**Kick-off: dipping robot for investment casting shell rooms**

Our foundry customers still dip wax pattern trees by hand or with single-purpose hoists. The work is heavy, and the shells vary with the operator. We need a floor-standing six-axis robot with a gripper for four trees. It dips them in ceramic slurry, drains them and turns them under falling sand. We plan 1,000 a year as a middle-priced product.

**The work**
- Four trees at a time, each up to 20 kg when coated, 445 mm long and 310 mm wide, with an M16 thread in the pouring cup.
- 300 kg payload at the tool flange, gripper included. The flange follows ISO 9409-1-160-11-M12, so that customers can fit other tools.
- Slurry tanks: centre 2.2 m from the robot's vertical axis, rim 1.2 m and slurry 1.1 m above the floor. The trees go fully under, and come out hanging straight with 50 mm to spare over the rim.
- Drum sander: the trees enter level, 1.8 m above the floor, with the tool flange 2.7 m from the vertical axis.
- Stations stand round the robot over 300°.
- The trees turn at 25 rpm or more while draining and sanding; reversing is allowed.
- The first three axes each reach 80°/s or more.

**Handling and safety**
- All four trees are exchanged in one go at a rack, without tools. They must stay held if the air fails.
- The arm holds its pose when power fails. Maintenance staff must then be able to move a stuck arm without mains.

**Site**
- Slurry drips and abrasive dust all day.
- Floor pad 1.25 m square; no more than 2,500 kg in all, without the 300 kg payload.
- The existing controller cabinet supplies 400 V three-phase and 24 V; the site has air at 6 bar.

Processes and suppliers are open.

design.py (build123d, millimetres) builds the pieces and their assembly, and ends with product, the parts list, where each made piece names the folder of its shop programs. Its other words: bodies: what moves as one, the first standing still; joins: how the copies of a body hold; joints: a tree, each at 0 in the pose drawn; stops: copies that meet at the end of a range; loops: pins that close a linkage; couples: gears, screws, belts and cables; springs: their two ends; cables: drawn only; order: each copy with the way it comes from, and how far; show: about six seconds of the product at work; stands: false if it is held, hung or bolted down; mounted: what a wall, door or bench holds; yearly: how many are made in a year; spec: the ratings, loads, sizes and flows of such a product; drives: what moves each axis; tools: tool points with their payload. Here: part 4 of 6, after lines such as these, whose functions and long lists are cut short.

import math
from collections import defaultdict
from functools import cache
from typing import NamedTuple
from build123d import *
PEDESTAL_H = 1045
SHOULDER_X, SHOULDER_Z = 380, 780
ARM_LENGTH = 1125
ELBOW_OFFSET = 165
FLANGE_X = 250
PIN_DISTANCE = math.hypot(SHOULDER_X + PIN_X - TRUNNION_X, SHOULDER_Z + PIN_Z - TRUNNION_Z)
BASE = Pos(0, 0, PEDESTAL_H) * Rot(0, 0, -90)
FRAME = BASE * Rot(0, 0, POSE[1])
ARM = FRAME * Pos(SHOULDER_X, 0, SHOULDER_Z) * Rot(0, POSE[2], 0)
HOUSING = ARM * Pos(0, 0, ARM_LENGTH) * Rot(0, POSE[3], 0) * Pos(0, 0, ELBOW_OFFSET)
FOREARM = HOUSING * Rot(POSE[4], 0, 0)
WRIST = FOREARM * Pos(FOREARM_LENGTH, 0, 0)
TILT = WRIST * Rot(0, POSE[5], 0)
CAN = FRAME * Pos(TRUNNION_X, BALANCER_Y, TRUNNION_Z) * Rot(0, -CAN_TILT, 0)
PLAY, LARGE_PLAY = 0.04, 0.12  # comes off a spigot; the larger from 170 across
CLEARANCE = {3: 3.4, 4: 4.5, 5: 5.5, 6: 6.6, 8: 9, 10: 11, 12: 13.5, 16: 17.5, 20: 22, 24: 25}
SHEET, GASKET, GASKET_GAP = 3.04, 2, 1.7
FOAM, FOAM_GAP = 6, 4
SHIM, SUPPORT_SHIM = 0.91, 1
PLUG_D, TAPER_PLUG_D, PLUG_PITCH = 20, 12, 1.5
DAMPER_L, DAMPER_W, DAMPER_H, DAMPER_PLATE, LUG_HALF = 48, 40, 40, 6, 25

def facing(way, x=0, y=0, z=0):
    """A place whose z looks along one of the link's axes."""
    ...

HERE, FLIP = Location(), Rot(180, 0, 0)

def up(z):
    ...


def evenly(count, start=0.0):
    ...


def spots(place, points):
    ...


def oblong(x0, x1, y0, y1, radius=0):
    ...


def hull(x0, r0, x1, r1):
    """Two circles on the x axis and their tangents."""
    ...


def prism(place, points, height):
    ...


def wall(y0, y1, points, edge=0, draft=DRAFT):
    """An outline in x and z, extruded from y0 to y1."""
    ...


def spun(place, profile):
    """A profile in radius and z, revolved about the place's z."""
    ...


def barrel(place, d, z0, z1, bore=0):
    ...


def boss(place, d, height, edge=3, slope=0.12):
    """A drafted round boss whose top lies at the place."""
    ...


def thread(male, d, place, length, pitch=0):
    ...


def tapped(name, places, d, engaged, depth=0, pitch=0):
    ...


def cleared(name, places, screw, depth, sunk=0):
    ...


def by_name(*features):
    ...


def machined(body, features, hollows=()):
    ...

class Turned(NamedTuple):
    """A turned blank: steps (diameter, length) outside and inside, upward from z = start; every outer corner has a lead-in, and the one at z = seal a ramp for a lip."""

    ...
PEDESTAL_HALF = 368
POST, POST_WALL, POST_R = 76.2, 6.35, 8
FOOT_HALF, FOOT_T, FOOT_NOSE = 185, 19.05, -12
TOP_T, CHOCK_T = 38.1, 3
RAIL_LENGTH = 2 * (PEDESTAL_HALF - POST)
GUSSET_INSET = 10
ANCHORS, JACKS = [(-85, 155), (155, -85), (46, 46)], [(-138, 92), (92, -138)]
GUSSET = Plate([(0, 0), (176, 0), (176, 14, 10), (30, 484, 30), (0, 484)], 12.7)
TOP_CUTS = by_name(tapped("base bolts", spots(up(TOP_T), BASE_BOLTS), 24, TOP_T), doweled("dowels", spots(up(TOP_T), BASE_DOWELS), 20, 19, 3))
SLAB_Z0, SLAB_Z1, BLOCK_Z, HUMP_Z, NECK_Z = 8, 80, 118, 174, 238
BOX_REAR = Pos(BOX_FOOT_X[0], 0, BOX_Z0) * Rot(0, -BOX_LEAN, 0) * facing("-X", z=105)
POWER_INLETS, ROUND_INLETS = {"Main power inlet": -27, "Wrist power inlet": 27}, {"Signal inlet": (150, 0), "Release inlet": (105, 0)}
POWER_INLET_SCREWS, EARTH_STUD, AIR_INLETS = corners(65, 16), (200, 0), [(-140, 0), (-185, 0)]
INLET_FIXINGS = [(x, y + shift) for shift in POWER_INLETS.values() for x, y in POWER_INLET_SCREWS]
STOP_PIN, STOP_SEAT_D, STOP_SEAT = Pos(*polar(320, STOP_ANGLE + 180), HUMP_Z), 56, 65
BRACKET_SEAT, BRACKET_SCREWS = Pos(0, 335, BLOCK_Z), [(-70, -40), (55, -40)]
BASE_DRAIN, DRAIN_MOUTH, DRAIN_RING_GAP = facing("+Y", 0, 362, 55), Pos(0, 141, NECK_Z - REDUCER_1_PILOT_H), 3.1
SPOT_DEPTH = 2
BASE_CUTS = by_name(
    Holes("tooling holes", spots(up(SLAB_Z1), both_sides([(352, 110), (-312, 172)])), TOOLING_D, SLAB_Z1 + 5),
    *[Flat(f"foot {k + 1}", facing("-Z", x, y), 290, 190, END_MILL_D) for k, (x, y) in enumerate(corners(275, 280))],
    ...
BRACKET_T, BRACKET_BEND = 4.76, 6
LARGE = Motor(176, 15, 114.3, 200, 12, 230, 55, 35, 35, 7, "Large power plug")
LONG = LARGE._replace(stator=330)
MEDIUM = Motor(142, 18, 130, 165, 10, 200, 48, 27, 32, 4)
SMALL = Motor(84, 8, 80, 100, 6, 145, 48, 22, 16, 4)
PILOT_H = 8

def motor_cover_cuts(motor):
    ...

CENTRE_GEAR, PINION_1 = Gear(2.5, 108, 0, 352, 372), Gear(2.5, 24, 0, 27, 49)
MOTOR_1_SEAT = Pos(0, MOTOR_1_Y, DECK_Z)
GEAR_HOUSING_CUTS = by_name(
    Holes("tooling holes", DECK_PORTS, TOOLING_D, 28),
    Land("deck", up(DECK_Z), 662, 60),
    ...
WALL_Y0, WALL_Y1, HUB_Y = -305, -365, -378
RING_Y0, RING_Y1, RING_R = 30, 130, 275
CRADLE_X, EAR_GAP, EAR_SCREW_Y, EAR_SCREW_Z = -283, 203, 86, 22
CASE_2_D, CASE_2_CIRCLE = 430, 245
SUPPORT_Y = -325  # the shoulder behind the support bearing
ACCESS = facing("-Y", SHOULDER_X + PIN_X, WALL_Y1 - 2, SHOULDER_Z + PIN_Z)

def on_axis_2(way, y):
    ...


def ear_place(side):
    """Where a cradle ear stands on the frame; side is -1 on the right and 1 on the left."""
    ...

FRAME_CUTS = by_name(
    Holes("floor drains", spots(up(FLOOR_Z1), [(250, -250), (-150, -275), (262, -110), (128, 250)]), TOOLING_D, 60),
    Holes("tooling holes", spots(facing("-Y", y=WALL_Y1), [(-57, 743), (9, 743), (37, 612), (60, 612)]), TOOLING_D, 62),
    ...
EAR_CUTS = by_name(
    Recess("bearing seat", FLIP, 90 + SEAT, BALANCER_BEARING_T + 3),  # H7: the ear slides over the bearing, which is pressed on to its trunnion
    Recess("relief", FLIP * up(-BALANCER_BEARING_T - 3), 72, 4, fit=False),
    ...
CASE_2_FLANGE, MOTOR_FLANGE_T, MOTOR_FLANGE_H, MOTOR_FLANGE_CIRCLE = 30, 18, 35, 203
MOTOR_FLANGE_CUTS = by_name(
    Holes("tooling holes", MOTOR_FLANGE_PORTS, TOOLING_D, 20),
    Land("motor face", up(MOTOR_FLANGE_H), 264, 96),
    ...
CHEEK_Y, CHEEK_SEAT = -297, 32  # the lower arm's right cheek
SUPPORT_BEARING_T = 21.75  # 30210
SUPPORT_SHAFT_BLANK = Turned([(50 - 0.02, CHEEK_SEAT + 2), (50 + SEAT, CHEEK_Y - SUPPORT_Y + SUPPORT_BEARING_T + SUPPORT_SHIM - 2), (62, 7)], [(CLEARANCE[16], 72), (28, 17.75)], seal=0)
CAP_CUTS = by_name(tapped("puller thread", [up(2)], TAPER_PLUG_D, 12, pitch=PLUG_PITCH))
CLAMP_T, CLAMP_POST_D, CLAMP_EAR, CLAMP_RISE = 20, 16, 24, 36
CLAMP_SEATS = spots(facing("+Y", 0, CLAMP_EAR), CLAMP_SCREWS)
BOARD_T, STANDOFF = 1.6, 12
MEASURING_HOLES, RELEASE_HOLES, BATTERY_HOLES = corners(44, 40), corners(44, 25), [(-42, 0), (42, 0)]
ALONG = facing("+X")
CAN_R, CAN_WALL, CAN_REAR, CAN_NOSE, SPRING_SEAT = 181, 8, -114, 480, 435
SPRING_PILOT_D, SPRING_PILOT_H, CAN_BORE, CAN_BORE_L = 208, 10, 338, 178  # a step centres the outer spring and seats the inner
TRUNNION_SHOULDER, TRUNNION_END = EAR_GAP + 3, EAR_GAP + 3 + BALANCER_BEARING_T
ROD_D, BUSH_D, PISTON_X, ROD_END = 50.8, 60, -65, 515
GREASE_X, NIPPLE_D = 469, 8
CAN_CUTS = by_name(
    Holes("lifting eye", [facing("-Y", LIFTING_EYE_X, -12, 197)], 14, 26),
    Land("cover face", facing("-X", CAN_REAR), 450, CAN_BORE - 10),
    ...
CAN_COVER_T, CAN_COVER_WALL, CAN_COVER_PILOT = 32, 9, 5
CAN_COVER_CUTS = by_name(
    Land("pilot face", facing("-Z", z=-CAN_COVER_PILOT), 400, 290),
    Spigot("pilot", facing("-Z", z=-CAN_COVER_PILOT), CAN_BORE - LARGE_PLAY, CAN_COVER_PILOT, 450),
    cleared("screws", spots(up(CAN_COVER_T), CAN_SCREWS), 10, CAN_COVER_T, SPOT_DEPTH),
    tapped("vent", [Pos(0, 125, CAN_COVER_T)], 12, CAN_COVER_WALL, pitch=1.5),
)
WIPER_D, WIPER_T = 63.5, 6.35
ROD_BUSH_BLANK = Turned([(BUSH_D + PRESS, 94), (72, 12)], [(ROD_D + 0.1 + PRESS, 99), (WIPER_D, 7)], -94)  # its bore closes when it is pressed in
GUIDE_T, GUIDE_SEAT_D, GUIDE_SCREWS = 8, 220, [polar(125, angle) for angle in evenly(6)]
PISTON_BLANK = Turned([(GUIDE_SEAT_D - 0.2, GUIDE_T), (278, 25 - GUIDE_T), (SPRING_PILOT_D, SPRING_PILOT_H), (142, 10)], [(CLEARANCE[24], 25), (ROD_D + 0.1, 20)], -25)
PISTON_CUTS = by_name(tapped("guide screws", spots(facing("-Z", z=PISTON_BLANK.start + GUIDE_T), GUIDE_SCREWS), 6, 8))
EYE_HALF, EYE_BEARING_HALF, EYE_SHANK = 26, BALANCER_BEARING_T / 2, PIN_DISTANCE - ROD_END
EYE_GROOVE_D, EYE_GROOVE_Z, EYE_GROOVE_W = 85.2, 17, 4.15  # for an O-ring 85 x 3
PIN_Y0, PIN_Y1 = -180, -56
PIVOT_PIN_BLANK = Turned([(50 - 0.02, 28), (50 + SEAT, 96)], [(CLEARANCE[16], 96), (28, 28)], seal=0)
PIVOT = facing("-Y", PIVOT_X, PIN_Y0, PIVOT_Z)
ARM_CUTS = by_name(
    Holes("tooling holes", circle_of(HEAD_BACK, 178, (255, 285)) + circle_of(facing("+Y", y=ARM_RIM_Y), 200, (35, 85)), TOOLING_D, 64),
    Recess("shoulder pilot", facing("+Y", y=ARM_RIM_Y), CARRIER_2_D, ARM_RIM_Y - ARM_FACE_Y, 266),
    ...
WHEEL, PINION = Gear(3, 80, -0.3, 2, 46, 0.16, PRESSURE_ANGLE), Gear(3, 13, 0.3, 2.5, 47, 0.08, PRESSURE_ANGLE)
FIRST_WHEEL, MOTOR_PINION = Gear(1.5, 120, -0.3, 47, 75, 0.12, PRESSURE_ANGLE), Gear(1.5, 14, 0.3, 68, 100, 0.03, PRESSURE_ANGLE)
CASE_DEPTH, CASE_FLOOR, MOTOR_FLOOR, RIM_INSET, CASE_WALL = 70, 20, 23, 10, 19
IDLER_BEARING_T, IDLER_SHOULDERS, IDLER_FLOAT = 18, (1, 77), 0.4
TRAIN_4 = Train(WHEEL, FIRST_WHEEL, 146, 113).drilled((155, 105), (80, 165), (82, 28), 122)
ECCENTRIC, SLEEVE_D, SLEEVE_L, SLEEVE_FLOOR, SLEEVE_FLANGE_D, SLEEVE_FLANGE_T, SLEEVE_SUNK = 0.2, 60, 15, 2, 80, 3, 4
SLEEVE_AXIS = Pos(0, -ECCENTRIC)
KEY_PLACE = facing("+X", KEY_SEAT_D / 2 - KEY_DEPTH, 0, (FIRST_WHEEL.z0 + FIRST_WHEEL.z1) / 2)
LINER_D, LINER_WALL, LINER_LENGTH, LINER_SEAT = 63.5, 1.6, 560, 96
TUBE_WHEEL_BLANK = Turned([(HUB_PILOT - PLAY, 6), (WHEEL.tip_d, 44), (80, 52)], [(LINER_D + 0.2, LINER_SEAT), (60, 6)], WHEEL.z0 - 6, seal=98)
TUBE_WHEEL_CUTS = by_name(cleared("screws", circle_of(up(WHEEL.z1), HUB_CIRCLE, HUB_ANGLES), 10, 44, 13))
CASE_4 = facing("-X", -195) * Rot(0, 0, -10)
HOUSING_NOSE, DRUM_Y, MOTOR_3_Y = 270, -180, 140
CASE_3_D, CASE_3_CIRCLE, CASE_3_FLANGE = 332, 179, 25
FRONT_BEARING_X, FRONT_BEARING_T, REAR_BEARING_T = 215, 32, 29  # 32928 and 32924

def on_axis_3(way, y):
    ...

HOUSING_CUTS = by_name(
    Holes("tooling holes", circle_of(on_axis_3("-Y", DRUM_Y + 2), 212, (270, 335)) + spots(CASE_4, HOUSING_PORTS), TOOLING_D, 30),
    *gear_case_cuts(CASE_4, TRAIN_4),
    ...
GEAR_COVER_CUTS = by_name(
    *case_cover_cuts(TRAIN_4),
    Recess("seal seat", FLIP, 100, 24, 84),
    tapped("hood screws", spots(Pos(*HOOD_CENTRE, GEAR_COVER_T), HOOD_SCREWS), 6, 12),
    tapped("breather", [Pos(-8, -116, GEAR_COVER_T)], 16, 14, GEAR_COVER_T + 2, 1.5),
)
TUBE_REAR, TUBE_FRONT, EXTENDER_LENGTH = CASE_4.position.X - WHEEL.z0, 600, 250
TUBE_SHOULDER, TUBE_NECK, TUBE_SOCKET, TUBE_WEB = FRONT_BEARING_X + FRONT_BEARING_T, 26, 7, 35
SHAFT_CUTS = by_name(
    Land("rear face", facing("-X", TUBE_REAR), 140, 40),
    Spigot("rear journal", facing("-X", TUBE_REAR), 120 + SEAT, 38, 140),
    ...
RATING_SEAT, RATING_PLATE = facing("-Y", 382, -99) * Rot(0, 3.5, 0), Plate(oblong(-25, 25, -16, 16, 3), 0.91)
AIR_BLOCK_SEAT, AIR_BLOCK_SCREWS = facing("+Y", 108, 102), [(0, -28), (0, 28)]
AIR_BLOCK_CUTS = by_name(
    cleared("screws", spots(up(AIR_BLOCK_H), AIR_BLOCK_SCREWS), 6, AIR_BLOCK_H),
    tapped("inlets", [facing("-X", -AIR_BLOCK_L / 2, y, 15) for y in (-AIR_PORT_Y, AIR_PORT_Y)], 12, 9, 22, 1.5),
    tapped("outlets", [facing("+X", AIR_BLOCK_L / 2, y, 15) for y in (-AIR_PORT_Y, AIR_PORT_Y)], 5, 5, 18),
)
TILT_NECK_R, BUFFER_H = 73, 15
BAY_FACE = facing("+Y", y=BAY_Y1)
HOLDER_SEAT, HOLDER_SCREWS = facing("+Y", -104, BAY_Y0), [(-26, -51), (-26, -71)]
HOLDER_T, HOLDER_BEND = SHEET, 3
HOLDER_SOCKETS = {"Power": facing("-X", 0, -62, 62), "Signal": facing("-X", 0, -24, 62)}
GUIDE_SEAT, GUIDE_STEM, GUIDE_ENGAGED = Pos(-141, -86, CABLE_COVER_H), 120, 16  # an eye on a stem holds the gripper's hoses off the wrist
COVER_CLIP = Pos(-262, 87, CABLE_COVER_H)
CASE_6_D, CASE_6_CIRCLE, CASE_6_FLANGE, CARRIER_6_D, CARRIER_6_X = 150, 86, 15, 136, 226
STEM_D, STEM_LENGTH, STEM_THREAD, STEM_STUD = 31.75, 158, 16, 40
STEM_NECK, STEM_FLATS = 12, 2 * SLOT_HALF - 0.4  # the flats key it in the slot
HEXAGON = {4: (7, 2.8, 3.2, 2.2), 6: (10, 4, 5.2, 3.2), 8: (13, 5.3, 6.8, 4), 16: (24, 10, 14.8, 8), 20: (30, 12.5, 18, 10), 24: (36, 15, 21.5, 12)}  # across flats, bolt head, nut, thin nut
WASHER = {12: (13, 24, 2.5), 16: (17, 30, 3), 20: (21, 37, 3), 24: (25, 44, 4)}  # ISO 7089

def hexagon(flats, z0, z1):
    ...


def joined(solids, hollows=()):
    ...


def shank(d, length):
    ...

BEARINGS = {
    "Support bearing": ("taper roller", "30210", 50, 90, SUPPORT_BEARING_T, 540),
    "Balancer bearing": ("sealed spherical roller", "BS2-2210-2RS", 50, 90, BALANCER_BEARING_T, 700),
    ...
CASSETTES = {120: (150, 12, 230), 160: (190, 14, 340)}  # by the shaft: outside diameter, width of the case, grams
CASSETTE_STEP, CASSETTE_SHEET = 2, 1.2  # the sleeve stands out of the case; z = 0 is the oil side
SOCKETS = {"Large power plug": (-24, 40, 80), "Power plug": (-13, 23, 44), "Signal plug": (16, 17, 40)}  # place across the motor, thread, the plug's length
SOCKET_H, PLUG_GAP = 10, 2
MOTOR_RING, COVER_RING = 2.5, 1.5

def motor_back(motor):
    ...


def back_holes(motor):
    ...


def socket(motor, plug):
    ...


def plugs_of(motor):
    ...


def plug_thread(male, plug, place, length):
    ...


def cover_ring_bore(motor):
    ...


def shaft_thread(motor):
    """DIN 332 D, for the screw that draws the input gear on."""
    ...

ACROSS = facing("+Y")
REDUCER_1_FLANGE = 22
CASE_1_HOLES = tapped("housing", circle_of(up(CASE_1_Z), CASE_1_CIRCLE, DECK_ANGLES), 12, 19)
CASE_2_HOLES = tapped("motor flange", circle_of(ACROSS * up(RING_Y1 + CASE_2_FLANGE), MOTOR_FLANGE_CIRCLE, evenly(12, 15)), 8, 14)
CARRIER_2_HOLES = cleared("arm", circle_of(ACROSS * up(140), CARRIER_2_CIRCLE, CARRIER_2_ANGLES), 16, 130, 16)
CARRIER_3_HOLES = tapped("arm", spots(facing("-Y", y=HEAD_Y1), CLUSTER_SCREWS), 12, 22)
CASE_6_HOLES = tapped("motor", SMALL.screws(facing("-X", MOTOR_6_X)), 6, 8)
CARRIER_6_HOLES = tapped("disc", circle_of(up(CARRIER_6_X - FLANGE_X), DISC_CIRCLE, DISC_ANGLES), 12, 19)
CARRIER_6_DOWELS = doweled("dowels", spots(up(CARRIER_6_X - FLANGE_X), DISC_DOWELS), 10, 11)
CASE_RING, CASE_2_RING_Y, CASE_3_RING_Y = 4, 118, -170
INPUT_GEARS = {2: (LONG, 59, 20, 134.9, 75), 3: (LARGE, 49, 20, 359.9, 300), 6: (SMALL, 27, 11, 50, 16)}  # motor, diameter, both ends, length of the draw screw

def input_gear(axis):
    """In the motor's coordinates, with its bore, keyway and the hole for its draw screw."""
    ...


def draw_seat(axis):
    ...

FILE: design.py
def make_reducer_6_carrier():
    return machined(Turned([(CARRIER_6_D - PLAY, 45.9)], [(27.1, 35), (0, 10.9)], CARRIER_6_X - FLANGE_X - 45.9).solid(), by_name(CARRIER_6_HOLES, CARRIER_6_DOWELS))


def make_reducer_6_input_gear():
    return input_gear(6)


# ================================================================ fittings and electrical parts
INLET_FLANGE, TERMINAL_T, SOCKET_NUT_T, SOCKET_BACK = 4, 1.7, 3, 24
TERMINAL_MOUTH = facing("+X", 18, 0, 2.75)
BATTERY_THREADS = tapped("cover", spots(HERE, BATTERY_HOLES), 3, 5)


def make_damper():  # its screw lies deep, on the bonded plate
    block = prism(HERE, oblong(-DAMPER_L / 2, DAMPER_L / 2, -DAMPER_W / 2, DAMPER_W / 2, 4), DAMPER_H)
    return machined(block, by_name(cleared("screw", [up(DAMPER_H)], 8, DAMPER_H, DAMPER_H - DAMPER_PLATE)))


def make_rod_wiper():
    r, outside = ROD_D / 2, WIPER_D / 2
    return joined(spun(HERE, [(r + 1.5, 0), (outside, 0), (outside, WIPER_T), (r + 3, WIPER_T), (r + 0.8, WIPER_T + 3), (r, WIPER_T + 3), (r + 1.5, 3)]))


def make_grease_nipple():  # DIN 71412 A
    return joined([spun(HERE, [*shank(NIPPLE_D, 5.5), (2.4, 3), (2.4, 6), (3.25, 7.5, 1.5), (2, 9.5), (0, 9.5)]), hexagon(9, 0, 3)])


def make_vent_filter():
    return joined([spun(HERE, [*shank(12, 8), (6, 7, 2), (0, 7)]), hexagon(17, 0, 4)])


def make_wrist_buffer():
    return joined(spun(HERE, [*shank(6, 8), (10, 0), (10, BUFFER_H, 3), (0, BUFFER_H)]))


def make_breather():
    return joined([spun(HERE, [*shank(16, 12), (11, 0), (11, 28), (17, 28, 2), (17, 56, 6), (0, 56)]), hexagon(27, 0, 14)])


def make_air_fitting():
    return joined([spun(HERE, [*shank(12, 8), (7, 0), (7, 20), (0, 20)]), hexagon(15, 0, 12)], [barrel(HERE, 6, -8, 4), barrel(HERE, 8.1, 4, 20)])


HOSE_D, ELBOW_MOUTH, HOSE_MOUTH = 6, facing("+X", 17, 0, 12), up(18)
EYE_CENTRE, EYE_COLLAR, CLIP_T = facing("+X", z=18), 8, 1
CLIP_WAYS = [facing("+Y", x, 0, CLIP_T + HOSE_D / 2) for x in (11, 17.2)]


def make_hose_fitting():
    return joined([spun(HERE, [*shank(5, 4), (4, 0), (4, 3), (5, 3), (5, 20), (0, 20)]), hexagon(11, 3, 12)], [barrel(HERE, 2.6, -4, 6), barrel(HERE, HOSE_D + 0.1, 6, 20)])

def make_hose_elbow():
    body = [spun(HERE, [*shank(5, 4), (3.8, 0), (3.8, 12), (0, 12)]), hexagon(9, 0, 4), barrel(ELBOW_MOUTH, 10.5, -22, 2)]
    return joined(body, [barrel(HERE, 2.6, -4, 12), barrel(ELBOW_MOUTH, HOSE_D + 0.1, -19, 2)])


def make_eye_nut():  # DIN 582 M8
    with BuildPart() as nut:
        with Locations(EYE_CENTRE):
            Torus(14, 4)
        add(boss(up(EYE_COLLAR), 17, EYE_COLLAR, 1, 0.19))
        add(barrel(HERE, 8, 0, EYE_COLLAR + 3), mode=Mode.SUBTRACT)
    return nut.part


def make_hose_clip():
    near, far, top = CLIP_WAYS[0].position.X - HOSE_D / 2, CLIP_WAYS[1].position.X + HOSE_D / 2, HOSE_D + CLIP_T
    band = wall(6, -6, oblong(near - CLIP_T, far + CLIP_T, 0, top + CLIP_T, 3.9), draft=0)
    return joined([prism(HERE, oblong(-6, far - 4, -6, 6), CLIP_T), band], [wall(7, -7, oblong(near, far, CLIP_T, top, 2.9), draft=0), barrel(HERE, CLEARANCE[6], 0, CLIP_T)])


def make_air_union():
    return joined([spun(HERE, [*shank(16, 24), (7.5, 0), (7.5, 16), (0, 16)]), hexagon(22, 0, 6)], [barrel(HERE, 8.1, -24, 16)])


def make_power_inlet():  # size 24 B bulkhead housing: holes 130 x 32, cut-out 112 x 35
    body = [prism(HERE, oblong(-70, 70, -21.5, 21.5, 4), INLET_FLANGE), prism(HERE, oblong(-60, 60, -21.5, 21.5, 5), 29), prism(up(-22), oblong(-55.5, 55.5, -17, 17, 3), 22)]
    return machined(joined(body, [prism(up(16), oblong(-56, 56, -17.5, 17.5, 3), 20)]), by_name(cleared("panel", spots(up(INLET_FLANGE), POWER_INLET_SCREWS), 4, INLET_FLANGE)))


def make_ring_terminal():
    return joined([prism(HERE, hull(0, 5, 9, 2), TERMINAL_T), barrel(TERMINAL_MOUTH, 5.4, -10, 0)], [barrel(HERE, 6.4, 0, TERMINAL_T), barrel(TERMINAL_MOUTH, 3.8, -7, 0)])


def make_round_inlet():
    return joined([spun(HERE, [*shank(20, 18), (11.5, 0), (11.5, 24), (9, 24), (9, 12), (0, 12)]), hexagon(27, 0, 6)])


def make_plug(name):
    _, d, length = SOCKETS[name]
    r, mouth = d / 2, SOCKET_H - PLUG_GAP
    return joined(spun(HERE, [(r, 0), (r + 2, 0), (r + 2, 18), (r + 1, 19), (r + 1, length - 10), (r - 2, length), (0, length), (0, mouth), (r, mouth)]))


def make_lead_socket(kind):  # z = 0 is the front of its holder
    d = SOCKETS[f"{kind} plug"][1]
    return joined(Turned([(d - 3, SOCKET_BACK - HOLDER_T - 3), (d + 5, 3), (d, HOLDER_T + SOCKET_NUT_T + SOCKET_H)], start=-SOCKET_BACK).solid())


def make_socket_nut(kind):
    d = SOCKETS[f"{kind} plug"][1]
    return joined(hexagon(d + 4, 0, SOCKET_NUT_T), [barrel(HERE, d, 0, SOCKET_NUT_T)])


def make_battery():  # its two lugs keep the screws away from the cell
    return machined(joined([prism(FLIP, oblong(-34, 34, -18, 18, 6), 36), prism(FLIP, oblong(-48, 48, -7, 7, 4), 6)]), by_name(BATTERY_THREADS))


def make_button_boot():
    return joined(spun(HERE, [(0, -6.5), (2.5, -6.5), (2.5, -2), (5.6, -1), (5.6, 0), (5, 0), (5, SHEET), (7.5, SHEET), (7.5, SHEET + 4, 3), (0, SHEET + 4)]))


# ================================================================ parts list
WHITE, IRON, STEEL, GEAR_STEEL = "#dcdcd8 paint", "ductile iron", "mild steel S235", "case-hardening steel 16MnCr5"
PIECES = {}


def made(material, finish, *names):
    for name in names:
        PIECES[name] = {"folder": name.lower().replace(" ", "_"), "material": material, "finish": finish}


def bought(name, sold_as, material, finish, grams, threads=()):
    PIECES[name] = {"bought": sold_as, "material": material, "finish": finish, "grams": grams, **({"threads": list(threads)} if threads else {})}
    return name


made(STEEL, WHITE, "Foot plate", "Post", "Rail", "Gusset", "Side plate", "Top plate", "Bottom plate", "Box lid", "Connector panel", "Board cover")
made(IRON, WHITE, "Base", "Gear housing", "Frame", "Cradle ear", "Motor flange", "Balancer can", "Lower arm", "Arm housing", "Forearm tube", "Extender", "Wrist housing", "Tilt housing", "Rod eye")
made(IRON, "cast iron", "Forearm shaft")
made("aluminium A356", WHITE, "Gear cover", "Wrist cover", "Cable cover", "Can cover")
made("aluminium 6061-T6", WHITE, "Bearing cap", "Access cap", "Large motor cover", "Medium motor cover", "Small motor cover")
made("aluminium 6061-T6", "aluminium", "Air block", "Cable liner")
made("aluminium 6061-T6", "anodised aluminium", "Adapter")
made("aluminium 5052-H32", "#2b2b2d anodised aluminium", "Rating plate")
made(STEEL, "zinc steel", "Calibration bracket", "Clamp plate", "Board plate", "Socket holder", "Ring stay")
made("stainless steel 304", "stainless steel", "Chock")
made(STEEL, "#a89a38 paint", "Carrier cross")
made("steel C45", "steel", "Centre tube", "Piston", "Eye cover", "Trunnion", "Tilt hub", "Idler sleeve")
made("alloy steel 42CrMo4", "zinc steel", "Stop pin")
made("alloy steel 42CrMo4", "steel", "Support shaft", "Pivot pin")
made("alloy steel 42CrMo4", "blackened steel", "Turning disc")
made("hardened shaft steel", "chrome", "Piston rod")
made("phosphor bronze", "bronze", "Rod bush", "Air ring")
made("spring steel", "blackened steel", "Outer spring", "Inner spring", "Lock spring")
made(GEAR_STEEL, "ground steel", "Tube wheel", "Tilt wheel", "Pinion shaft", "First wheel", "Tilt first wheel")
made("stainless steel 304", "stainless steel", "Gripper hub", "Gripper shank", "Gripper head", "Holder disc")
made("stainless steel 303", "stainless steel", "Holder stem", "Lock cap")
made("stainless steel 420", "stainless steel", "Lock bolt")
PIECES["Holder stem"]["threads"] = [thread(True, STEM_THREAD, up(STEM_LENGTH), STEM_STUD), thread(True, STEM_THREAD, up(-STEM_NECK), STEM_NECK - STEM_STUD)]
made("rubber NBR", "black rubber", "Lid gasket", "Board gasket", "Bay gasket", "Base sleeve", "Arm sleeve", "Case sleeve", "Tube grommet", "Box grommet", "Hood grommet", "Hose grommet")
made("stainless steel 304", "stainless steel", "Setting shim")
made("PA6-GF30", "black plastic", "Harness clamp", "Clamp saddle", "Cable grip")
made("ABS", "black plastic", "Cable hood")
made("FR4", "green plastic", "Measurement board", "Brake release board")
made("foam", "black rubber", "Panel gasket")  # closed-cell NBR
made("acetal (POM)", "black plastic", "Button guard", "Guide ring")
made("rubber NBR", "black rubber", "Motor sleeve")

SERVOS = {  # size, name as sold, grams of stator, brake and rotor
    "Large motor": (LARGE, "AC servo motor 176, 400 V, 45 Nm, 120 Nm peak, 3200 rpm, with 24 V brake and resolver", (19000, 4500, 7500)),
    "Long motor": (LONG, "AC servo motor 176 long, 400 V, 64 Nm, 170 Nm peak, 3200 rpm, with 24 V brake and resolver", (27000, 4500, 10500)),
    "Medium motor": (MEDIUM, "AC servo motor 142, 400 V, 26 Nm, 65 Nm peak, 2000 rpm, with 24 V brake, resolver, and a ground, crowned pinion with an end journal", (10500, 2400, 4500)),
    "Small motor": (SMALL, "AC servo motor 84, 400 V, 5.9 Nm, 14 Nm peak, 4500 rpm, with 24 V brake, resolver and leads", (3100, 700, 1100)),
}
for size, (motor, sold_as, grams) in SERVOS.items():
    bought(f"{size} stator", sold_as, "steel", "#2b2b2d paint", grams[0])
    bought(f"{size} brake", sold_as, "steel", "#2b2b2d paint", grams[1], back_holes(motor).threads() + [plug_thread(True, plug, socket(motor, plug), SOCKET_H) for plug in plugs_of(motor) if motor != SMALL])
    bought(f"{size} resolver", sold_as, "steel", "copper", motor.side - 20)
    bought(f"{size} rotor", sold_as, "steel", "steel", grams[2], [] if motor == MEDIUM else shaft_thread(motor).threads())
PIECES["Pinion motor rotor"] = {word: value for word, value in PIECES["Large motor rotor"].items() if word != "threads"}

CYCLOID_RATIO = {1: 38, 2: 201, 3: 201, 6: 141}
for axis, parts in {
    1: {"carrier": 46000, "case": 23000, "centre gear": 8000},
    2: {"carrier": 62000, "case": 42000, "input gear": 2000},
    3: {"carrier": 42000, "case": 18000, "input gear": 4500},
    6: {"carrier": 4000, "case": 3800, "input gear": 130},
}.items():
    for part, grams in parts.items():
        bought(f"Reducer {axis} {part}", f"two-stage cycloidal reducer for axis {axis}, {CYCLOID_RATIO[axis]}:1, with main bearings and {'seals, grease-filled' if axis == 6 else 'output seal'}", "steel", "steel" if "gear" in part else WHITE, grams)
for name, holes in {"1 case": CASE_1_HOLES, "2 case": CASE_2_HOLES, "3 carrier": CARRIER_3_HOLES, "6 case": CASE_6_HOLES, "6 carrier": CARRIER_6_HOLES}.items():
    PIECES[f"Reducer {name}"]["threads"] = holes.threads()

for name, (kind, number, bore, outside, width, grams) in BEARINGS.items():
    for ring, share in zip(("outer", "inner"), (0.75, 0.25) if kind == "cylindrical roller" else (0.33, 0.67)):
        bought(f"{name} {ring} ring", f"{kind} bearing {number}, {bore} x {outside} x {width:g}", "bearing steel 100Cr6", "ground steel", round(share * grams))
for part, grams in (("cup", 9.9), ("needles", 8.1)):
    bought(f"Needle bearing {part}", "drawn cup needle bearing HK1816, 18 x 24 x 16", "bearing steel 100Cr6", "ground steel", grams)
for d, (outside, width, grams) in CASSETTES.items():
    sold_as = f"cassette seal {d} x {outside} x {width}/{width + CASSETTE_STEP}, nbr, with an oil lip and two dirt lips on its own hardened stainless sleeve, whose bore is rubber-lined"
    bought(f"Cassette seal {d} case", sold_as, "rubber NBR", "black rubber", round(0.55 * grams))
    bought(f"Cassette seal {d} sleeve", sold_as, "stainless steel 420", "stainless steel", round(0.45 * grams))
for name, rating, grams in (("Large power plug", "630 V 75 A", 420), ("Power plug", "630 V 30 A", 92), ("Signal plug", "60 V 3 A", 68)):
    d, kind = SOCKETS[name][1], name.split()[0]
    bought(name, f"keyed M{d} servo {name.lower()}, {rating}", "zinc", "nickel", grams, [plug_thread(False, name, HERE, SOCKET_H - PLUG_GAP)])
    if kind in HOLDER_SOCKETS:
        bought(f"{kind} socket", f"keyed M{d} panel socket, {rating}", "zinc", "nickel", 3 * d, [plug_thread(True, name, HERE, SOCKET_NUT_T + SOCKET_H)])
        bought(f"{kind} socket nut", f"panel nut M{d}x1", "brass C360", "nickel", 5, [plug_thread(False, name, HERE, SOCKET_NUT_T)])
bought("Oil plug", "taper screw plug DIN906 M20x1.5, steel, hexagon socket 10", STEEL, "zinc steel", 21, [thread(True, PLUG_D, HERE, -10, PLUG_PITCH)])
bought("Grease nipple", "grease nipple DIN71412 A M8x1", STEEL, "zinc steel", 4, [thread(True, NIPPLE_D, HERE, -5.5, 1)])
bought("Vent filter", "sintered bronze vent filter M12x1.5, 40 um", "brass C360", "brass", 14, [thread(True, 12, HERE, -8, 1.5)])
bought("Rod wiper", "metal-cased rod wiper 50.8 x 63.5 x 6.35, nbr", "rubber NBR", "black rubber", 18)
bought("Eye stud", "stud DIN976 M24 x 70, class 10.9, rolled thread", "alloy steel 42CrMo4", "blackened steel", 210, [thread(True, 24, HERE, -70)])
bought("Taper plug", "taper screw plug DIN906 M12x1.5, steel, hexagon socket 6", STEEL, "blackened steel", 7, [thread(True, TAPER_PLUG_D, HERE, -10, PLUG_PITCH)])
bought("Ring terminal", "bare ring terminal 6 mm2, M6", "copper", "tin", 3)
bought("Breather", "gearbox breather M16x1.5, oil-tight in any position", "brass C360", "nickel", 150, [thread(True, 16, HERE, -12, 1.5)])
bought("Parallel key", "parallel key DIN6885 A 10 x 8 x 25, steel C45", "steel C45", "steel", 14)
bought("Standoff", "hexagon standoff M3 x 12, female-female", "brass C360", "brass", 2, [thread(False, 3, HERE, STANDOFF)])
bought("Damper", "polyurethane block buffer 48 x 40 x 40, 95 Shore A, bonded to a steel plate", "TPU", "#d9c56a plastic", 150)
bought("Wrist buffer", "rubber buffer 20 x 15 with stud M6 x 8", "rubber NR", "black rubber", 12, [thread(True, 6, HERE, -8)])
bought("Air fitting", "self-sealing push-in pneumatic fitting M12x1.5, 8 mm tube, 10 bar", "brass C360", "nickel", 20, [thread(True, 12, HERE, -8, 1.5)])
bought("Hose fitting", "self-sealing push-in pneumatic fitting M5, 6 mm tube, 10 bar", "brass C360", "nickel", 7, [thread(True, 5, HERE, -4)])
bought("Hose elbow", "push-in pneumatic swivel elbow M5, 6 mm tube, 10 bar", "brass C360", "nickel", 12, [thread(True, 5, HERE, -4)])
bought("Hose clip", "P-clip for two 6 mm tubes, band 12 x 1, hole 6.6", "stainless steel 304", "stainless steel", 4)
bought("Eye nut", "eye nut DIN582 M8, stainless", "stainless steel 304", "stainless steel", 45, [thread(False, 8, HERE, EYE_COLLAR)])
bought("Air union", "push-in bulkhead union M16x1.5, 8 mm tube, 10 bar", "brass C360", "nickel", 40, [thread(True, 16, HERE, -24, 1.5)])
bought("Main power inlet", "keyed modular power connector 24 B, 690 V 80 A, for motors 1 to 3", "aluminium A380", "grey paint", 640)
bought("Wrist power inlet", "keyed modular power connector 24 B, 690 V 40 A, for motors 4 to 6 and the brakes", "aluminium A380", "grey paint", 520)
bought("Release inlet", "keyed circular panel connector with cap, 2 pins, 24 V 10 A", "brass C360", "nickel", 70, [thread(True, 20, HERE, -18, 1.5)])
bought("Signal inlet", "keyed circular panel connector, 12 pins, 60 V 3 A", "brass C360", "nickel", 70, [thread(True, 20, HERE, -18, 1.5)])
bought("Battery", "lithium battery pack 3.6 V 17 Ah, primary, with protection diode, fuse and lead", "ABS", "black plastic", 130, BATTERY_THREADS.threads())
bought("Button boot", "silicone push-button boot for a 10 mm hole", "silicone", "black rubber", 1)
bought("Pattern tree", "wax pattern tree with its ceramic coats, the foundry's work", "ceramic", "#d8d2c4 paint", 8000, [thread(False, STEM_THREAD, up(10), 30)])
PIECES["Pattern tree"]["prop"] = True

STANDARDS = {"Cap screw": "ISO4762", "Button screw": "ISO7380", "Hexagon bolt": "ISO4017", "Stud": "ROD", "Set screw": "ISO4026", "Nut": "ISO4032", "Lock nut": "ISO4035", "Washer": "ISO7089", "Dowel": "ISO2338", "O ring": "ORING"}


def standard(kind, size):
    PIECES[f"{kind} {size}"] = {"bought": f"{STANDARDS[kind]} {size}"}
    return f"{kind} {size}"


# ================================================================ where each copy goes, and in which order
PLACES, BODIES, JOINS, UNITS = defaultdict(list), defaultdict(list), [], {}
FRAMES = {"base": BASE, "frame": FRAME, "lower arm": ARM, "arm housing": HOUSING, "forearm": WRIST, "tilt": TILT}


def way(place, x=0, y=0, z=1):
    return ((place * Pos(x, y, z)).position - place.position).normalized()


def copies(name, body, places):
    names = [f"{name}-{len(PLACES[name]) + k + 1}" for k in range(len(places))]
    PLACES[name] += places
    BODIES[body] += names
    return names


def step(names, place, travel):
    """They come in along the place's z."""
    return {"put": names, "from": list(way(place)), "travel": travel}


def put(name, body, places, travel, come=HERE, join=None):
    places = places if isinstance(places, list) else [places]
    names = copies(name, body, places)
    JOINS.extend([copy, *join] for copy in names if join)
    return step(names, places[0] * come, travel)


def led(steps, link, *moves):
    """The same steps along several moves, given in the link's coordinates from the place outward."""
    return [{"put": each["put"], "path": [list((link * Pos(*move)).position - link.position) for move in moves]} for each in steps]


def group(name, steps, place, travel):
    return [{"group": name, "steps": steps}, step([f"@{name}"], place, travel)]


def screws(d, length, body, link, seats, kind="Cap screw"):
    return put(standard(kind, f"M{d}x{length}"), body, [link * seat for seat in seats], length + 1)


def screws_round(d, length, body, link, seats, sunk=0):
    """A ring of screws round a neck comes in from the side, a quarter at a time."""
    quarter, steps = len(seats) // 4, []
    for k in range(0, len(seats), quarter):
        before, last = [(link * seat).position for seat in seats[k + quarter - 2:k + quarter]]
        along = screws(d, length, body, link, seats[k:k + quarter])
        outward = way(link * seats[k]).cross(before - last)
        outward *= math.copysign(1, outward.dot(last - (link * seats[k]).position))
        steps.append({"put": along["put"], "path": [list(way(link * seats[k]) * (length + sunk + 1)), list((before - last + outward * 0.2).normalized() * 700)]})
    return steps


def dowels(d, length, body, link, holes, into):
    return put(standard("Dowel", f"{d}x{length}"), body, [link * seat for seat in holes.seats(3 - holes.depth)], length, join=(into, "press"))


def diamond_pin(d, length, body, link, holes, into, centre=HERE):
    """In the last of the holes; it only clocks the piece about the centre, where a pilot or a dowel locates it."""
    seat = link * holes.seats(3 - holes.depth)[-1]
    toward = (seat.inverse() * link * centre).position
    name = bought(f"Diamond pin {d}x{length}", f"diamond locating pin {d} x {length}, hardened and ground", "steel", "steel", round(d * d * length / 190))
    return put(name, body, seat * Rot(0, 0, math.degrees(math.atan2(toward.Y, toward.X))), length, join=(into, "press"))


def dowel_pair(d, length, body, link, holes, into):
    return [dowels(d, length, body, link, holes._replace(places=holes.places[:1]), into), diamond_pin(d, length, body, link, holes, into, holes.places[0])]


def oil_plugs(body, link, holes):
    return put("Oil plug", body, [link * seat for seat in holes.seats()], 22)


def taper_plugs(body, link, holes):
    return put("Taper plug", body, [link * seat for seat in holes.seats()], 13)


def shim(d, outside, thickness, body, place, travel):
    name = bought(f"Shim ring {d}x{outside}x{thickness:g}", f"shim ring {d} x {outside} x {thickness:g}, steel, DIN 988", "steel", "steel", round((outside**2 - d**2) * thickness / 160))
    return put(name, body, place, travel)


def earth_point(body, place):
    return [put("Ring terminal", body, place, 10), screws(6, 10, body, place, [up(TERMINAL_T)])]


def o_ring(bore, cord, body, place, travel):
    return put(standard("O ring", f"{bore:g}x{cord:g}"), body, place, travel)


def pilot_ring(pilot, cord, body, place, travel):
    # Squeezed by 20%. It is named by the bore that it is stretched to; the next smaller stock size is bought
    return o_ring(round(pilot - 1.6 * cord, 1), cord, body, place, travel)


def bearing(name, place, outer, inner, travel, come=HERE):
    """outer and inner: the body that carries each ring, and the copy on which it is pressed."""
    rings = [copies(f"{name} {ring} ring", body, [place])[0] for ring, (body, _) in (("outer", outer), ("inner", inner))]
    JOINS.extend([ring, seat, "press"] for ring, (_, seat) in zip(rings, (outer, inner)) if seat)
    return step(rings, place * come, travel)


def seal(d, outside, width, body, place, seat, travel, come=HERE):
    name = bought(f"Shaft seal {d}x{outside}x{width}", f"rotary shaft seal {d} x {outside} x {width}, type A, nbr", "rubber NBR", "black rubber", round(d * width / 16))
    return put(name, body, place, travel, come, (seat, "press"))


def cassette(d, place, case, sleeve, travel, come=HERE):
    """The place is the shoulder against which the sleeve's flange lies, and looks into it; case and sleeve: the body and the copy that carry each."""
    place *= up(-CASSETTES[d][1] - CASSETTE_STEP)
    parts = [copies(f"Cassette seal {d} {part}", body, [place])[0] for part, (body, _) in (("case", case), ("sleeve", sleeve))]
    JOINS.extend([part, seat, "press"] for part, (_, seat) in zip(parts, (case, sleeve)))
    return step(parts, place * come, travel)


def servo(axis, size, body, place, turn=0.0, rotor=None):
    """The steps that ready a motor, with its O-rings, its cover and the reducer's input gear."""
    motor, turning = SERVOS[size][0], f"rotor {axis}"
    back = place * motor_back(motor)
    unit = [copies(f"{size} {part}", body, [place])[0] for part in ("stator", "brake", "resolver")] + copies(rotor or f"{size} rotor", turning, [place * Rot(0, 0, turn)])
    UNITS[axis] = {"motor": motor, "body": body, "place": place, "stator": unit[0], "rotor": unit[-1]}
    steps = [
        {"put": unit},
        pilot_ring(motor.pilot, MOTOR_RING, body, place * up(PILOT_H / 2), 100),
        o_ring(cover_ring_bore(motor), COVER_RING, body, back * up(-0.3 * COVER_RING), 20),
        put("Large motor cover" if motor == LONG else f"{size} cover", body, back, 20),
        screws(5, 12, body, back, motor_cover_cuts(motor)["screws"].seats()),
    ]
    if axis in INPUT_GEARS:
        steps += [put(f"Reducer {axis} input gear", turning, place, 80), screws(shaft_thread(motor).d, INPUT_GEARS[axis][-1], turning, place, [up(draw_seat(axis))])]
    return steps


def plug_place(axis, plug):
    """The plug's body and place."""
    if axis == 6:
        return "forearm", WRIST * HOLDER_SEAT * HOLDER_SOCKETS[plug.split()[0]] * up(SOCKET_NUT_T + PLUG_GAP)
    return UNITS[axis]["body"], UNITS[axis]["place"] * socket(UNITS[axis]["motor"], plug) * up(PLUG_GAP)


def plugs(axis):
    return [put(plug, *plug_place(axis, plug), 10) for plug in plugs_of(UNITS[axis]["motor"])]


def dampers(body, link, holes):
    return [each for place in holes.places for each in (put("Damper", body, link * place, 30), put(standard("Cap screw", "M8x16"), body, link * place * up(DAMPER_PLATE), DAMPER_H + 12))]


def clamp(station, sleeve="Arm sleeve"):
    body, seat = CLAMPS[station]
    middle, from_above = FRAMES[body] * seat * facing("-Y", z=CLAMP_RISE), Rot(-90, 0, 0)
    return [
        put("Clamp saddle", body, middle, 60, from_above),
        step(copies(sleeve, body, [(stations(TRUNK) | stations(MOTOR_BRANCH))[station][1]]), middle * from_above, 60),
        put("Harness clamp", body, middle, 60, from_above, (f"{sleeve}-{len(PLACES[sleeve])}", "clamp")),
        screws(8, 70, body, middle, CLAMP_SEATS),
    ]


def idler_sleeve(body, ring, link, screw):
    """An eccentric sleeve gets its outer ring and rollers on the bench; then it goes into its seat."""
    number = len(PLACES["Idler sleeve"]) + 1
    return [
        *group(f"idler sleeve {number}", [
            put("Idler sleeve", body, ring * SLEEVE_AXIS, 1),
            put("Idler bearing outer ring", body, ring, 20, join=(f"Idler sleeve-{number}", "press")),
        ], ring, 100),
        screws(4, 10, body, link, screw.seats(SLEEVE_FLANGE_T), "Button screw"),
    ]


def spur_train(axis, train, first_wheel, body, case, screw, wheel):
    """The lower sleeve, then the steps of the output wheel. The first wheel is pressed on to the bare pinion shaft on the bench, and they drop in together."""
    place, shaft, turning = case * train.idler, (f"Pinion shaft-{len(PLACES['Pinion shaft']) + 1}", "press"), f"idler {axis}"
    return [
        *idler_sleeve(body, case * train.rings[0], FRAMES[body], screw),
        *wheel,
        *group(turning, [
            put("Pinion shaft", turning, place, 1),
            put("Parallel key", turning, place * KEY_PLACE, 15),
            put(first_wheel, turning, place, 55, join=shaft),
            *[put("Idler bearing inner ring", turning, case * ring, 20, FLIP, shaft) for ring in train.rings],
        ], case, 120),
    ]


def cover_bearings(body, case, train, name, cuts):
    """The upper sleeve, and the needle bearing of the motor's pinion."""
    cover = case * up(CASE_DEPTH)
    needle = [copies(f"Needle bearing {part}", body, [cover * cuts["needle seat"].place * FLIP * up(1)])[0] for part in ("cup", "needles")]
    JOINS.append([needle[0], name, "press"])
    return [*idler_sleeve(body, case * train.rings[1] * up(-IDLER_FLOAT), cover, cuts["sleeve screw"]), step(needle, cover * FLIP, 30)]


def pedestal_steps():
    turns, top = [Rot(0, 0, angle) for angle in evenly(4)], BASE * up(-CHOCK_T - TOP_T)
    feet = [turn * Pos(PEDESTAL_HALF, PEDESTAL_HALF) for turn in turns]
    anchors = [place for foot in feet for place in spots(foot * up(FOOT_T), ANCHORS)]
    gussets = (facing("-Y", 0, -GUSSET_INSET, FOOT_T), facing("+X", -GUSSET_INSET - GUSSET.thickness, 0, FOOT_T))
    for k in range(1, 5):
        post, following = f"Post-{k}", f"Post-{k % 4 + 1}"
        JOINS.extend([post, other, "weld"] for other in (f"Foot plate-{k}", "Top plate-1"))  # MAG fillet welds
        JOINS.extend([f"{between}-{k}", end, "weld"] for between in ("Rail", "Side plate") for end in (post, following))
        JOINS.append([f"Side plate-{k}", "Top plate-1", "weld"])  # the side plates' welds are stitches
        JOINS.extend([f"Gusset-{n}", other, "weld"] for n in (2 * k - 1, 2 * k) for other in (post, f"Foot plate-{k}"))
    return [
        put("Foot plate", "base", feet, 30),
        put("Post", "base", [foot * Pos(-POST / 2, -POST / 2, FOOT_T) for foot in feet], 30),
        *[put("Rail", "base", turn * facing("+X", -RAIL_LENGTH / 2, PEDESTAL_HALF - POST / 2, FOOT_T + POST / 2), PEDESTAL_H, Rot(-90, 0, 0)) for turn in turns],
        put("Top plate", "base", top, 50),
        put("Gusset", "base", [foot * gusset for foot in feet for gusset in gussets], PEDESTAL_H, Rot(-90, 0, 0)),
        *[put("Side plate", "base", turn * Rot(0, 0, 180) * facing("-Y", y=-PEDESTAL_HALF), 200) for turn in turns],
        screws(16, 45, "base", HERE, [place for foot in feet for place in spots(foot * up(45), JACKS)], "Hexagon bolt"),
        screws(20, 70, "base", HERE, [place * up(70 - FOOT_T) for place in anchors], "Stud"),  # bonded floor anchors, drawn only as far as they stand above the floor
        put(standard("Washer", "M20"), "base", anchors, 55),
        put(standard("Nut", "M20"), "base", [place * up(WASHER[20][2]) for place in anchors], 55),
        *dowel_pair(20, 40, "base", top, TOP_CUTS["dowels"], "Top plate-1"),
        put("Chock", "base", [BASE * turn * side for side in (up(-CHOCK_T), FLIP) for turn in turns[::2]], 30),
    ]


PANEL = BASE * BOX_REAR * up(FOAM_GAP)
STUD_TERMINALS = [PANEL * Pos(*EARTH_STUD) * FLIP * up(HEXAGON[6][2] + k * TERMINAL_T) * Rot(0, 0, angle) for k, angle in enumerate((90, -90))]


def base_steps():
    cuts, outside = BASE_CUTS, PANEL * up(SHEET)
    return [
        *group("base", [
            put("Base", "base", BASE, 1),
            put("Bottom plate", "base", BASE * facing("-Z", z=SLAB_Z0), 20),
            screws(6, 16, "base", BASE, cuts["floor screws"].seats(SHEET), "Button screw"),
            oil_plugs("base", BASE, cuts["drain"]),
        ], BASE, 50),
        put(standard("Washer", "M24"), "base", [BASE * seat for seat in cuts["bolts"].seats()], 20),
        screws(24, 120, "base", BASE, cuts["bolts"].seats(WASHER[24][2]), "Hexagon bolt"),
        *group("connector panel", [
            put("Connector panel", "base", PANEL, 1),
            *[put(name, "base", outside * Pos(0, y), 30) for name, y in POWER_INLETS.items()],
            screws(4, 12, "base", outside, spots(up(INLET_FLANGE), INLET_FIXINGS)),
            put(standard("Nut", "M4"), "base", [place * FLIP for place in spots(PANEL, INLET_FIXINGS)], 10),
            *[put(name, "base", outside * Pos(*point), 25) for name, point in ROUND_INLETS.items()],
            put(standard("Lock nut", "M20x1.5"), "base", [place * FLIP for place in spots(PANEL, ROUND_INLETS.values())], 25),
            put("Air union", "base", spots(outside, AIR_INLETS), 30),
            put(standard("Lock nut", "M16x1.5"), "base", [place * FLIP for place in spots(PANEL, AIR_INLETS)], 30),
            screws(6, 20, "base", outside, [Pos(*EARTH_STUD)], "Hexagon bolt"),
            put(standard("Nut", "M6"), "base", PANEL * Pos(*EARTH_STUD) * FLIP, 25),
            *[put("Ring terminal", "base", place, 20) for place in STUD_TERMINALS],
            put(standard("Nut", "M6"), "base", STUD_TERMINALS[-1] * up(TERMINAL_T), 20),
            put("Panel gasket", "base", PANEL * up(-FOAM), 30, FLIP),
        ], PANEL, 40),
        screws(6, 12, "base", BASE, cuts["panel screws"].seats(SHEET), "Button screw"),
    ]


def axis_1_steps():
    cuts = GEAR_HOUSING_CUTS
    return [
        diamond_pin(8, 20, "base", BASE, BASE_CUTS["reducer dowel"], "Base-1"),
        o_ring(24, 4, "base", BASE * DRAIN_MOUTH * up(-DRAIN_RING_GAP / 2), 20),
        *group("reducer 1", [
            {"put": copies("Reducer 1 carrier", "base", [BASE]) + copies("Reducer 1 case", "frame", [FRAME]) + copies("Reducer 1 centre gear", "centre gear", [FRAME])},
            seal(90, 110, 12, "base", BASE * up(232), "Reducer 1 carrier-1", 20, FLIP),
        ], BASE, 130),
        screws(12, 45, "base", BASE, BASE_CUTS["reducer screws"].seats(REDUCER_1_FLANGE)),
        put("Gear housing", "frame", FRAME, 100),
        screws(12, 65, "frame", FRAME, cuts["reducer screws"].seats()),
        put("Centre tube", "frame", FRAME, 180, join=("Gear housing-1", "press")),
        oil_plugs("frame", FRAME, cuts["oil ports"]),
        *dowel_pair(12, 28, "frame", FRAME, cuts["dowels"], "Gear housing-1"),
        put("Frame", "frame", FRAME, 30),
        *screws_round(12, 110, "frame", FRAME, cuts["frame screws"].seats(), cuts["frame screws"].sink[1]),
        *led([put("Stop pin", "base", BASE * STOP_PIN, STOP_SEAT)], BASE, (0, 0, STOP_SEAT + 1), (0, -500, 0)),
        screws(8, 25, "base", BASE, BASE_CUTS["stop pin screw"].seats(-PLAY / 2), "Set screw"),
        put("Calibration bracket", "base", BASE * BRACKET_SEAT, 400, ACROSS),
        screws(10, 25, "base", BASE, BASE_CUTS["bracket screws"].seats(BRACKET_T), "Button screw"),
        *dampers("frame", FRAME, FRAME_CUTS["damper screws"]),
        *group("motor 1", servo(1, "Large motor", "frame", FRAME * MOTOR_1_SEAT * FLIP * Rot(0, 0, -90), 180 / PINION_1.teeth, "Pinion motor rotor"), FRAME, 720),
        screws(12, 35, "frame", FRAME, cuts["motor screws"].seats(LARGE.flange)),
    ]

def axis_2_steps():
    left, right = FRAME * on_axis_2("+Y", 0), FRAME * on_axis_2("-Y", 0)
    case, flange = FRAME * Pos(SHOULDER_X, 0, SHOULDER_Z), left * up(RING_Y1 + CASE_2_FLANGE)
    motor, shaft = flange * up(MOTOR_FLANGE_H) * FLIP * Rot(0, 0, -90), ARM * facing("-Y", y=CHEEK_Y + CHEEK_SEAT)
    return [
        put("Lower arm", "lower arm", ARM, 560),
        *group("reducer 2", [
            {"put": copies("Reducer 2 case", "frame", [case]) + copies("Reducer 2 carrier", "lower arm", [ARM])},
            pilot_ring(CASE_2_D, CASE_RING, "frame", right * up(-CASE_2_RING_Y), 120),
        ], left, 300),
        screws(16, 60, "frame", FRAME, FRAME_CUTS["reducer screws"].seats(CASE_2_FLANGE)),
        screws(16, 140, "lower arm", ARM, CARRIER_2_HOLES.seats()),
        put("Motor flange", "frame", flange, 140),
        screws(8, 30, "frame", flange, MOTOR_FLANGE_CUTS["screws"].seats()),
        oil_plugs("frame", flange, MOTOR_FLANGE_CUTS["oil ports"]),
        *group("motor 2", servo(2, "Long motor", "frame", motor), left, 180),
        screws(12, 30, "frame", flange, MOTOR_FLANGE_CUTS["motor screws"].seats(LARGE.flange)),
        seal(50, 68, 8, "frame", right * up(-SUPPORT_Y - 12), "Frame-1", 80),
        put("Support bearing outer ring", "frame", right * up(-SUPPORT_Y), 60, join=("Frame-1", "press")),
        *group("support shaft", [
            put("Support shaft", "lower arm", shaft, 1),
            shim(50, 62, SUPPORT_SHIM, "lower arm", right * up(SUPPORT_BEARING_T + SUPPORT_SHIM - SUPPORT_Y) * FLIP, 90),
            put("Support bearing inner ring", "lower arm", right * up(-SUPPORT_Y), 90, FLIP, ("Support shaft-1", "press")),
        ], right, 120),
        screws(16, 100, "lower arm", shaft, [up(SUPPORT_SHAFT_BLANK.inner[0][1])]),
        put("Bearing cap", "frame", right * up(-HUB_Y), 20, join=("Frame-1", "press")),
        taper_plugs("frame", right * up(-HUB_Y), CAP_CUTS["puller thread"]),
    ]


def balancer_steps():
    along, rear, eye = CAN * ALONG, CAN * facing("-X", CAN_REAR), CAN * facing("-Y", PIN_DISTANCE)
    pin, piston_back = ARM * PIVOT * up(PIN_Y0 - PIN_Y1), CAN * facing("-X", PISTON_X + PISTON_BLANK.start)
    ears = [FRAME * ear_place(side) for side in (-1, 1)]
    return [
        *group("balancer", [
            put("Balancer can", "can", CAN, 1),
            put("Rod bush", "can", along * up(CAN_NOSE), 110, join=("Balancer can-1", "press")),
            put("Grease nipple", "can", CAN * CAN_CUTS["grease port"].places[0], 70),
            put("Outer spring", "can", along * up(PISTON_X), 600, FLIP),
            put("Inner spring", "can", along * up(PISTON_X + SPRING_PILOT_H), 600, FLIP),
            *group("piston", [
                put("Piston rod", "rod", along * up(PISTON_X), 1),
                put("Piston", "rod", along * up(PISTON_X), 30, FLIP),
                put("Guide ring", "rod", along * up(PISTON_X + PISTON_BLANK.start), 20, FLIP),
                screws(6, 16, "rod", along * up(PISTON_X), PISTON_CUTS["guide screws"].seats(GUIDE_T)),
                put(standard("Washer", "M24"), "rod", piston_back, 10),
                screws(24, 70, "rod", piston_back, [up(WASHER[24][2])], "Hexagon bolt"),
            ], rear, 700),
            put("Rod wiper", "can", along * up(CAN_NOSE + ROD_BUSH_BLANK.end - 7), 40, join=("Rod bush-1", "press")),
            put("Eye stud", "rod", along * up(ROD_END + 30), 71),
            put("Rod eye", "rod", eye, 40, Rot(0, 90, 0)),
            seal(50, 68, 8, "rod", eye * up(-23), "Rod eye-1", 260),
            bearing("Balancer bearing", eye * up(-EYE_BEARING_HALF), ("rod", "Rod eye-1"), ("lower arm", "Pivot pin-1"), 260),
            *group("eye cover", [
                put("Eye cover", "rod", eye, 1, join=("Rod eye-1", "press")),
                seal(50, 68, 8, "rod", eye * up(23) * FLIP, "Eye cover-1", 20),
                o_ring(85, 3, "rod", eye * up(EYE_GROOVE_Z + EYE_GROOVE_W / 2), 15),
            ], eye, 230),
            *[each for k, ear in enumerate(ears, 1) for each in (
                bearing("Balancer bearing", ear * up(TRUNNION_SHOULDER - EAR_GAP), ("frame", None), ("can", "Balancer can-1"), 40),
                put("Cradle ear", "frame", ear, 40),
                screws(12, 12, "frame", ear, EAR_CUTS["jacking thread"].seats(), "Set screw"),
                dowels(12, 28, "frame", ear, EAR_CUTS["dowel"], f"Cradle ear-{k}"))],
        ], FRAME * facing("-X"), 700),
        screws(16, 75, "frame", HERE, [ear * seat for ear in ears for seat in EAR_CUTS["screws"].seats()]),
        put("Pivot pin", "lower arm", pin, 340, join=("Lower arm-1", "press")),  # a press, screwed on in the cover's place, holds the springs meanwhile
        screws(16, 120, "lower arm", pin, [up(PIVOT_PIN_BLANK.inner[0][1])]),
        put("Can cover", "can", rear, 20),
        put("Vent filter", "can", rear * CAN_COVER_CUTS["vent"].places[0], 10),
        screws(10, 50, "can", CAN, CAN_CUTS["cover screws"].seats(CAN_COVER_T - SPOT_DEPTH)),
        put("Access cap", "frame", FRAME * ACCESS * up(-6), 30, join=("Frame-1", "press")),
        taper_plugs("frame", FRAME * ACCESS * up(-6), CAP_CUTS["puller thread"]),
    ]


def upper_arm_steps():
    cuts, along, case = HOUSING_CUTS, HOUSING * ALONG, HOUSING * CASE_4
    right, left, cover = HOUSING * on_axis_3("-Y", 0), HOUSING * on_axis_3("+Y", 0), case * up(CASE_DEPTH)
    motor = right * up(-MOTOR_3_Y) * Rot(0, 0, 180)
    return [
        *dampers("lower arm", ARM, ARM_CUTS["damper screws"]),
        *group("upper arm", [
            put("Arm housing", "arm housing", HOUSING, 1),
            bearing("Front tube bearing", along * up(FRONT_BEARING_X), ("arm housing", "Arm housing-1"), ("forearm", "Forearm shaft-1"), 70),
            cassette(160, along * up(TUBE_SHOULDER + TUBE_NECK), ("arm housing", "Arm housing-1"), ("forearm", "Forearm tube-1"), 30),
            *group("tube and shaft", [
                put("Forearm shaft", "forearm", FOREARM, 1),
                diamond_pin(12, 28, "forearm", FOREARM, SHAFT_CUTS["dowel"], "Forearm shaft-1"),
                put("Forearm tube", "forearm", FOREARM, 20, ALONG),
                put(standard("Cap screw", "M16x55"), "forearm", [FOREARM * seat for seat in SHAFT_CUTS["tube screws"].seats(TUBE_WEB - TUBE_SOCKET)], 380),
            ], along, 500),
            put("Rating plate", "forearm", FOREARM * RATING_SEAT, 10, join=("Forearm tube-1", "glue")),
            bearing("Rear tube bearing", case * up(WHEEL.z0 - SHIM - REAR_BEARING_T), ("arm housing", "Arm housing-1"), ("forearm", "Forearm shaft-1"), 100),
            put("Setting shim", "forearm", case * up(WHEEL.z0 - SHIM), 70),
            *[taper_plugs("arm housing", HOUSING, cuts[name]) for name in ("oil ports", "elbow drain")],
            *group("motor 4", servo(4, "Medium motor", "arm housing", case * TRAIN_4.motor_seat * Rot(0, 0, -90), 90 + 180 / MOTOR_PINION.teeth), along, 900),
            screws(10, 30, "arm housing", HOUSING, cuts["gear motor screws"].seats(MEDIUM.flange)),
            *spur_train(4, TRAIN_4, "First wheel", "arm housing", case, cuts["sleeve screw"], [
                *group("tube wheel", [
                    put("Tube wheel", "forearm", case, 1),
                    put("Cable liner", "forearm", case * up(TUBE_WHEEL_BLANK.start + LINER_SEAT) * FLIP, 100, join=("Tube wheel-1", "glue")),
                ], case, LINER_LENGTH + 10),
                put(standard("Cap screw", "M10x50"), "forearm", [case * seat for seat in TUBE_WHEEL_CUTS["screws"].seats()], 120),
            ]),
            *dowel_pair(8, 20, "arm housing", HOUSING, cuts["cover dowels"], "Arm housing-1"),
            *group("gear cover", [
                put("Gear cover", "arm housing", cover, 1),
                seal(80, 100, 10, "arm housing", cover * up(24) * FLIP, "Gear cover-1", 30),
                *cover_bearings("arm housing", case, TRAIN_4, "Gear cover-1", GEAR_COVER_CUTS),
            ], cover, 40),
            screws(8, 25, "arm housing", cover, GEAR_COVER_CUTS["screws"].seats()),
            put("Breather", "arm housing", cover * GEAR_COVER_CUTS["breather"].places[0], 15),
            *group("reducer 3", [
                {"put": copies("Reducer 3 case", "arm housing", [HOUSING * up(-ELBOW_OFFSET)]) + copies("Reducer 3 carrier", "lower arm", [ARM * up(ARM_LENGTH)])},
                pilot_ring(CASE_3_D, CASE_RING, "arm housing", left * up(CASE_3_RING_Y), 300),
            ], right, 320),
            screws(10, 45, "arm housing", HOUSING, cuts["reducer screws"].seats(CASE_3_FLANGE)),
            *group("motor 3", servo(3, "Large motor", "arm housing", motor), left, 600),
            screws(12, 35, "arm housing", HOUSING, cuts["elbow motor screws"].seats(LARGE.flange)),
            *wrist_steps(),
        ], left, 300),
        screws(12, 60, "lower arm", ARM, ARM_CUTS["elbow screws"].seats()),
        oil_plugs("lower arm", ARM, ARM_CUTS["oil port"]),
    ]


HOSE_ELBOWS = [FOREARM * Pos(TUBE_FRONT, 0, 0) * AIR_BLOCK_SEAT * place * Rot(0, 0, turn) for place, turn in zip(AIR_BLOCK_CUTS["outlets"].places, (-36, -12))]
COVER_TOP = WRIST * BAY_FACE * up(GASKET_GAP)
HOSE_CLIP, HOSE_EYE = COVER_TOP * COVER_CLIP * Rot(0, 0, 225), COVER_TOP * GUIDE_SEAT * up(GUIDE_STEM - GUIDE_ENGAGED - EYE_COLLAR) * Rot(0, 0, -40)
AIR_RING = TILT * facing("+X", FLANGE_X)
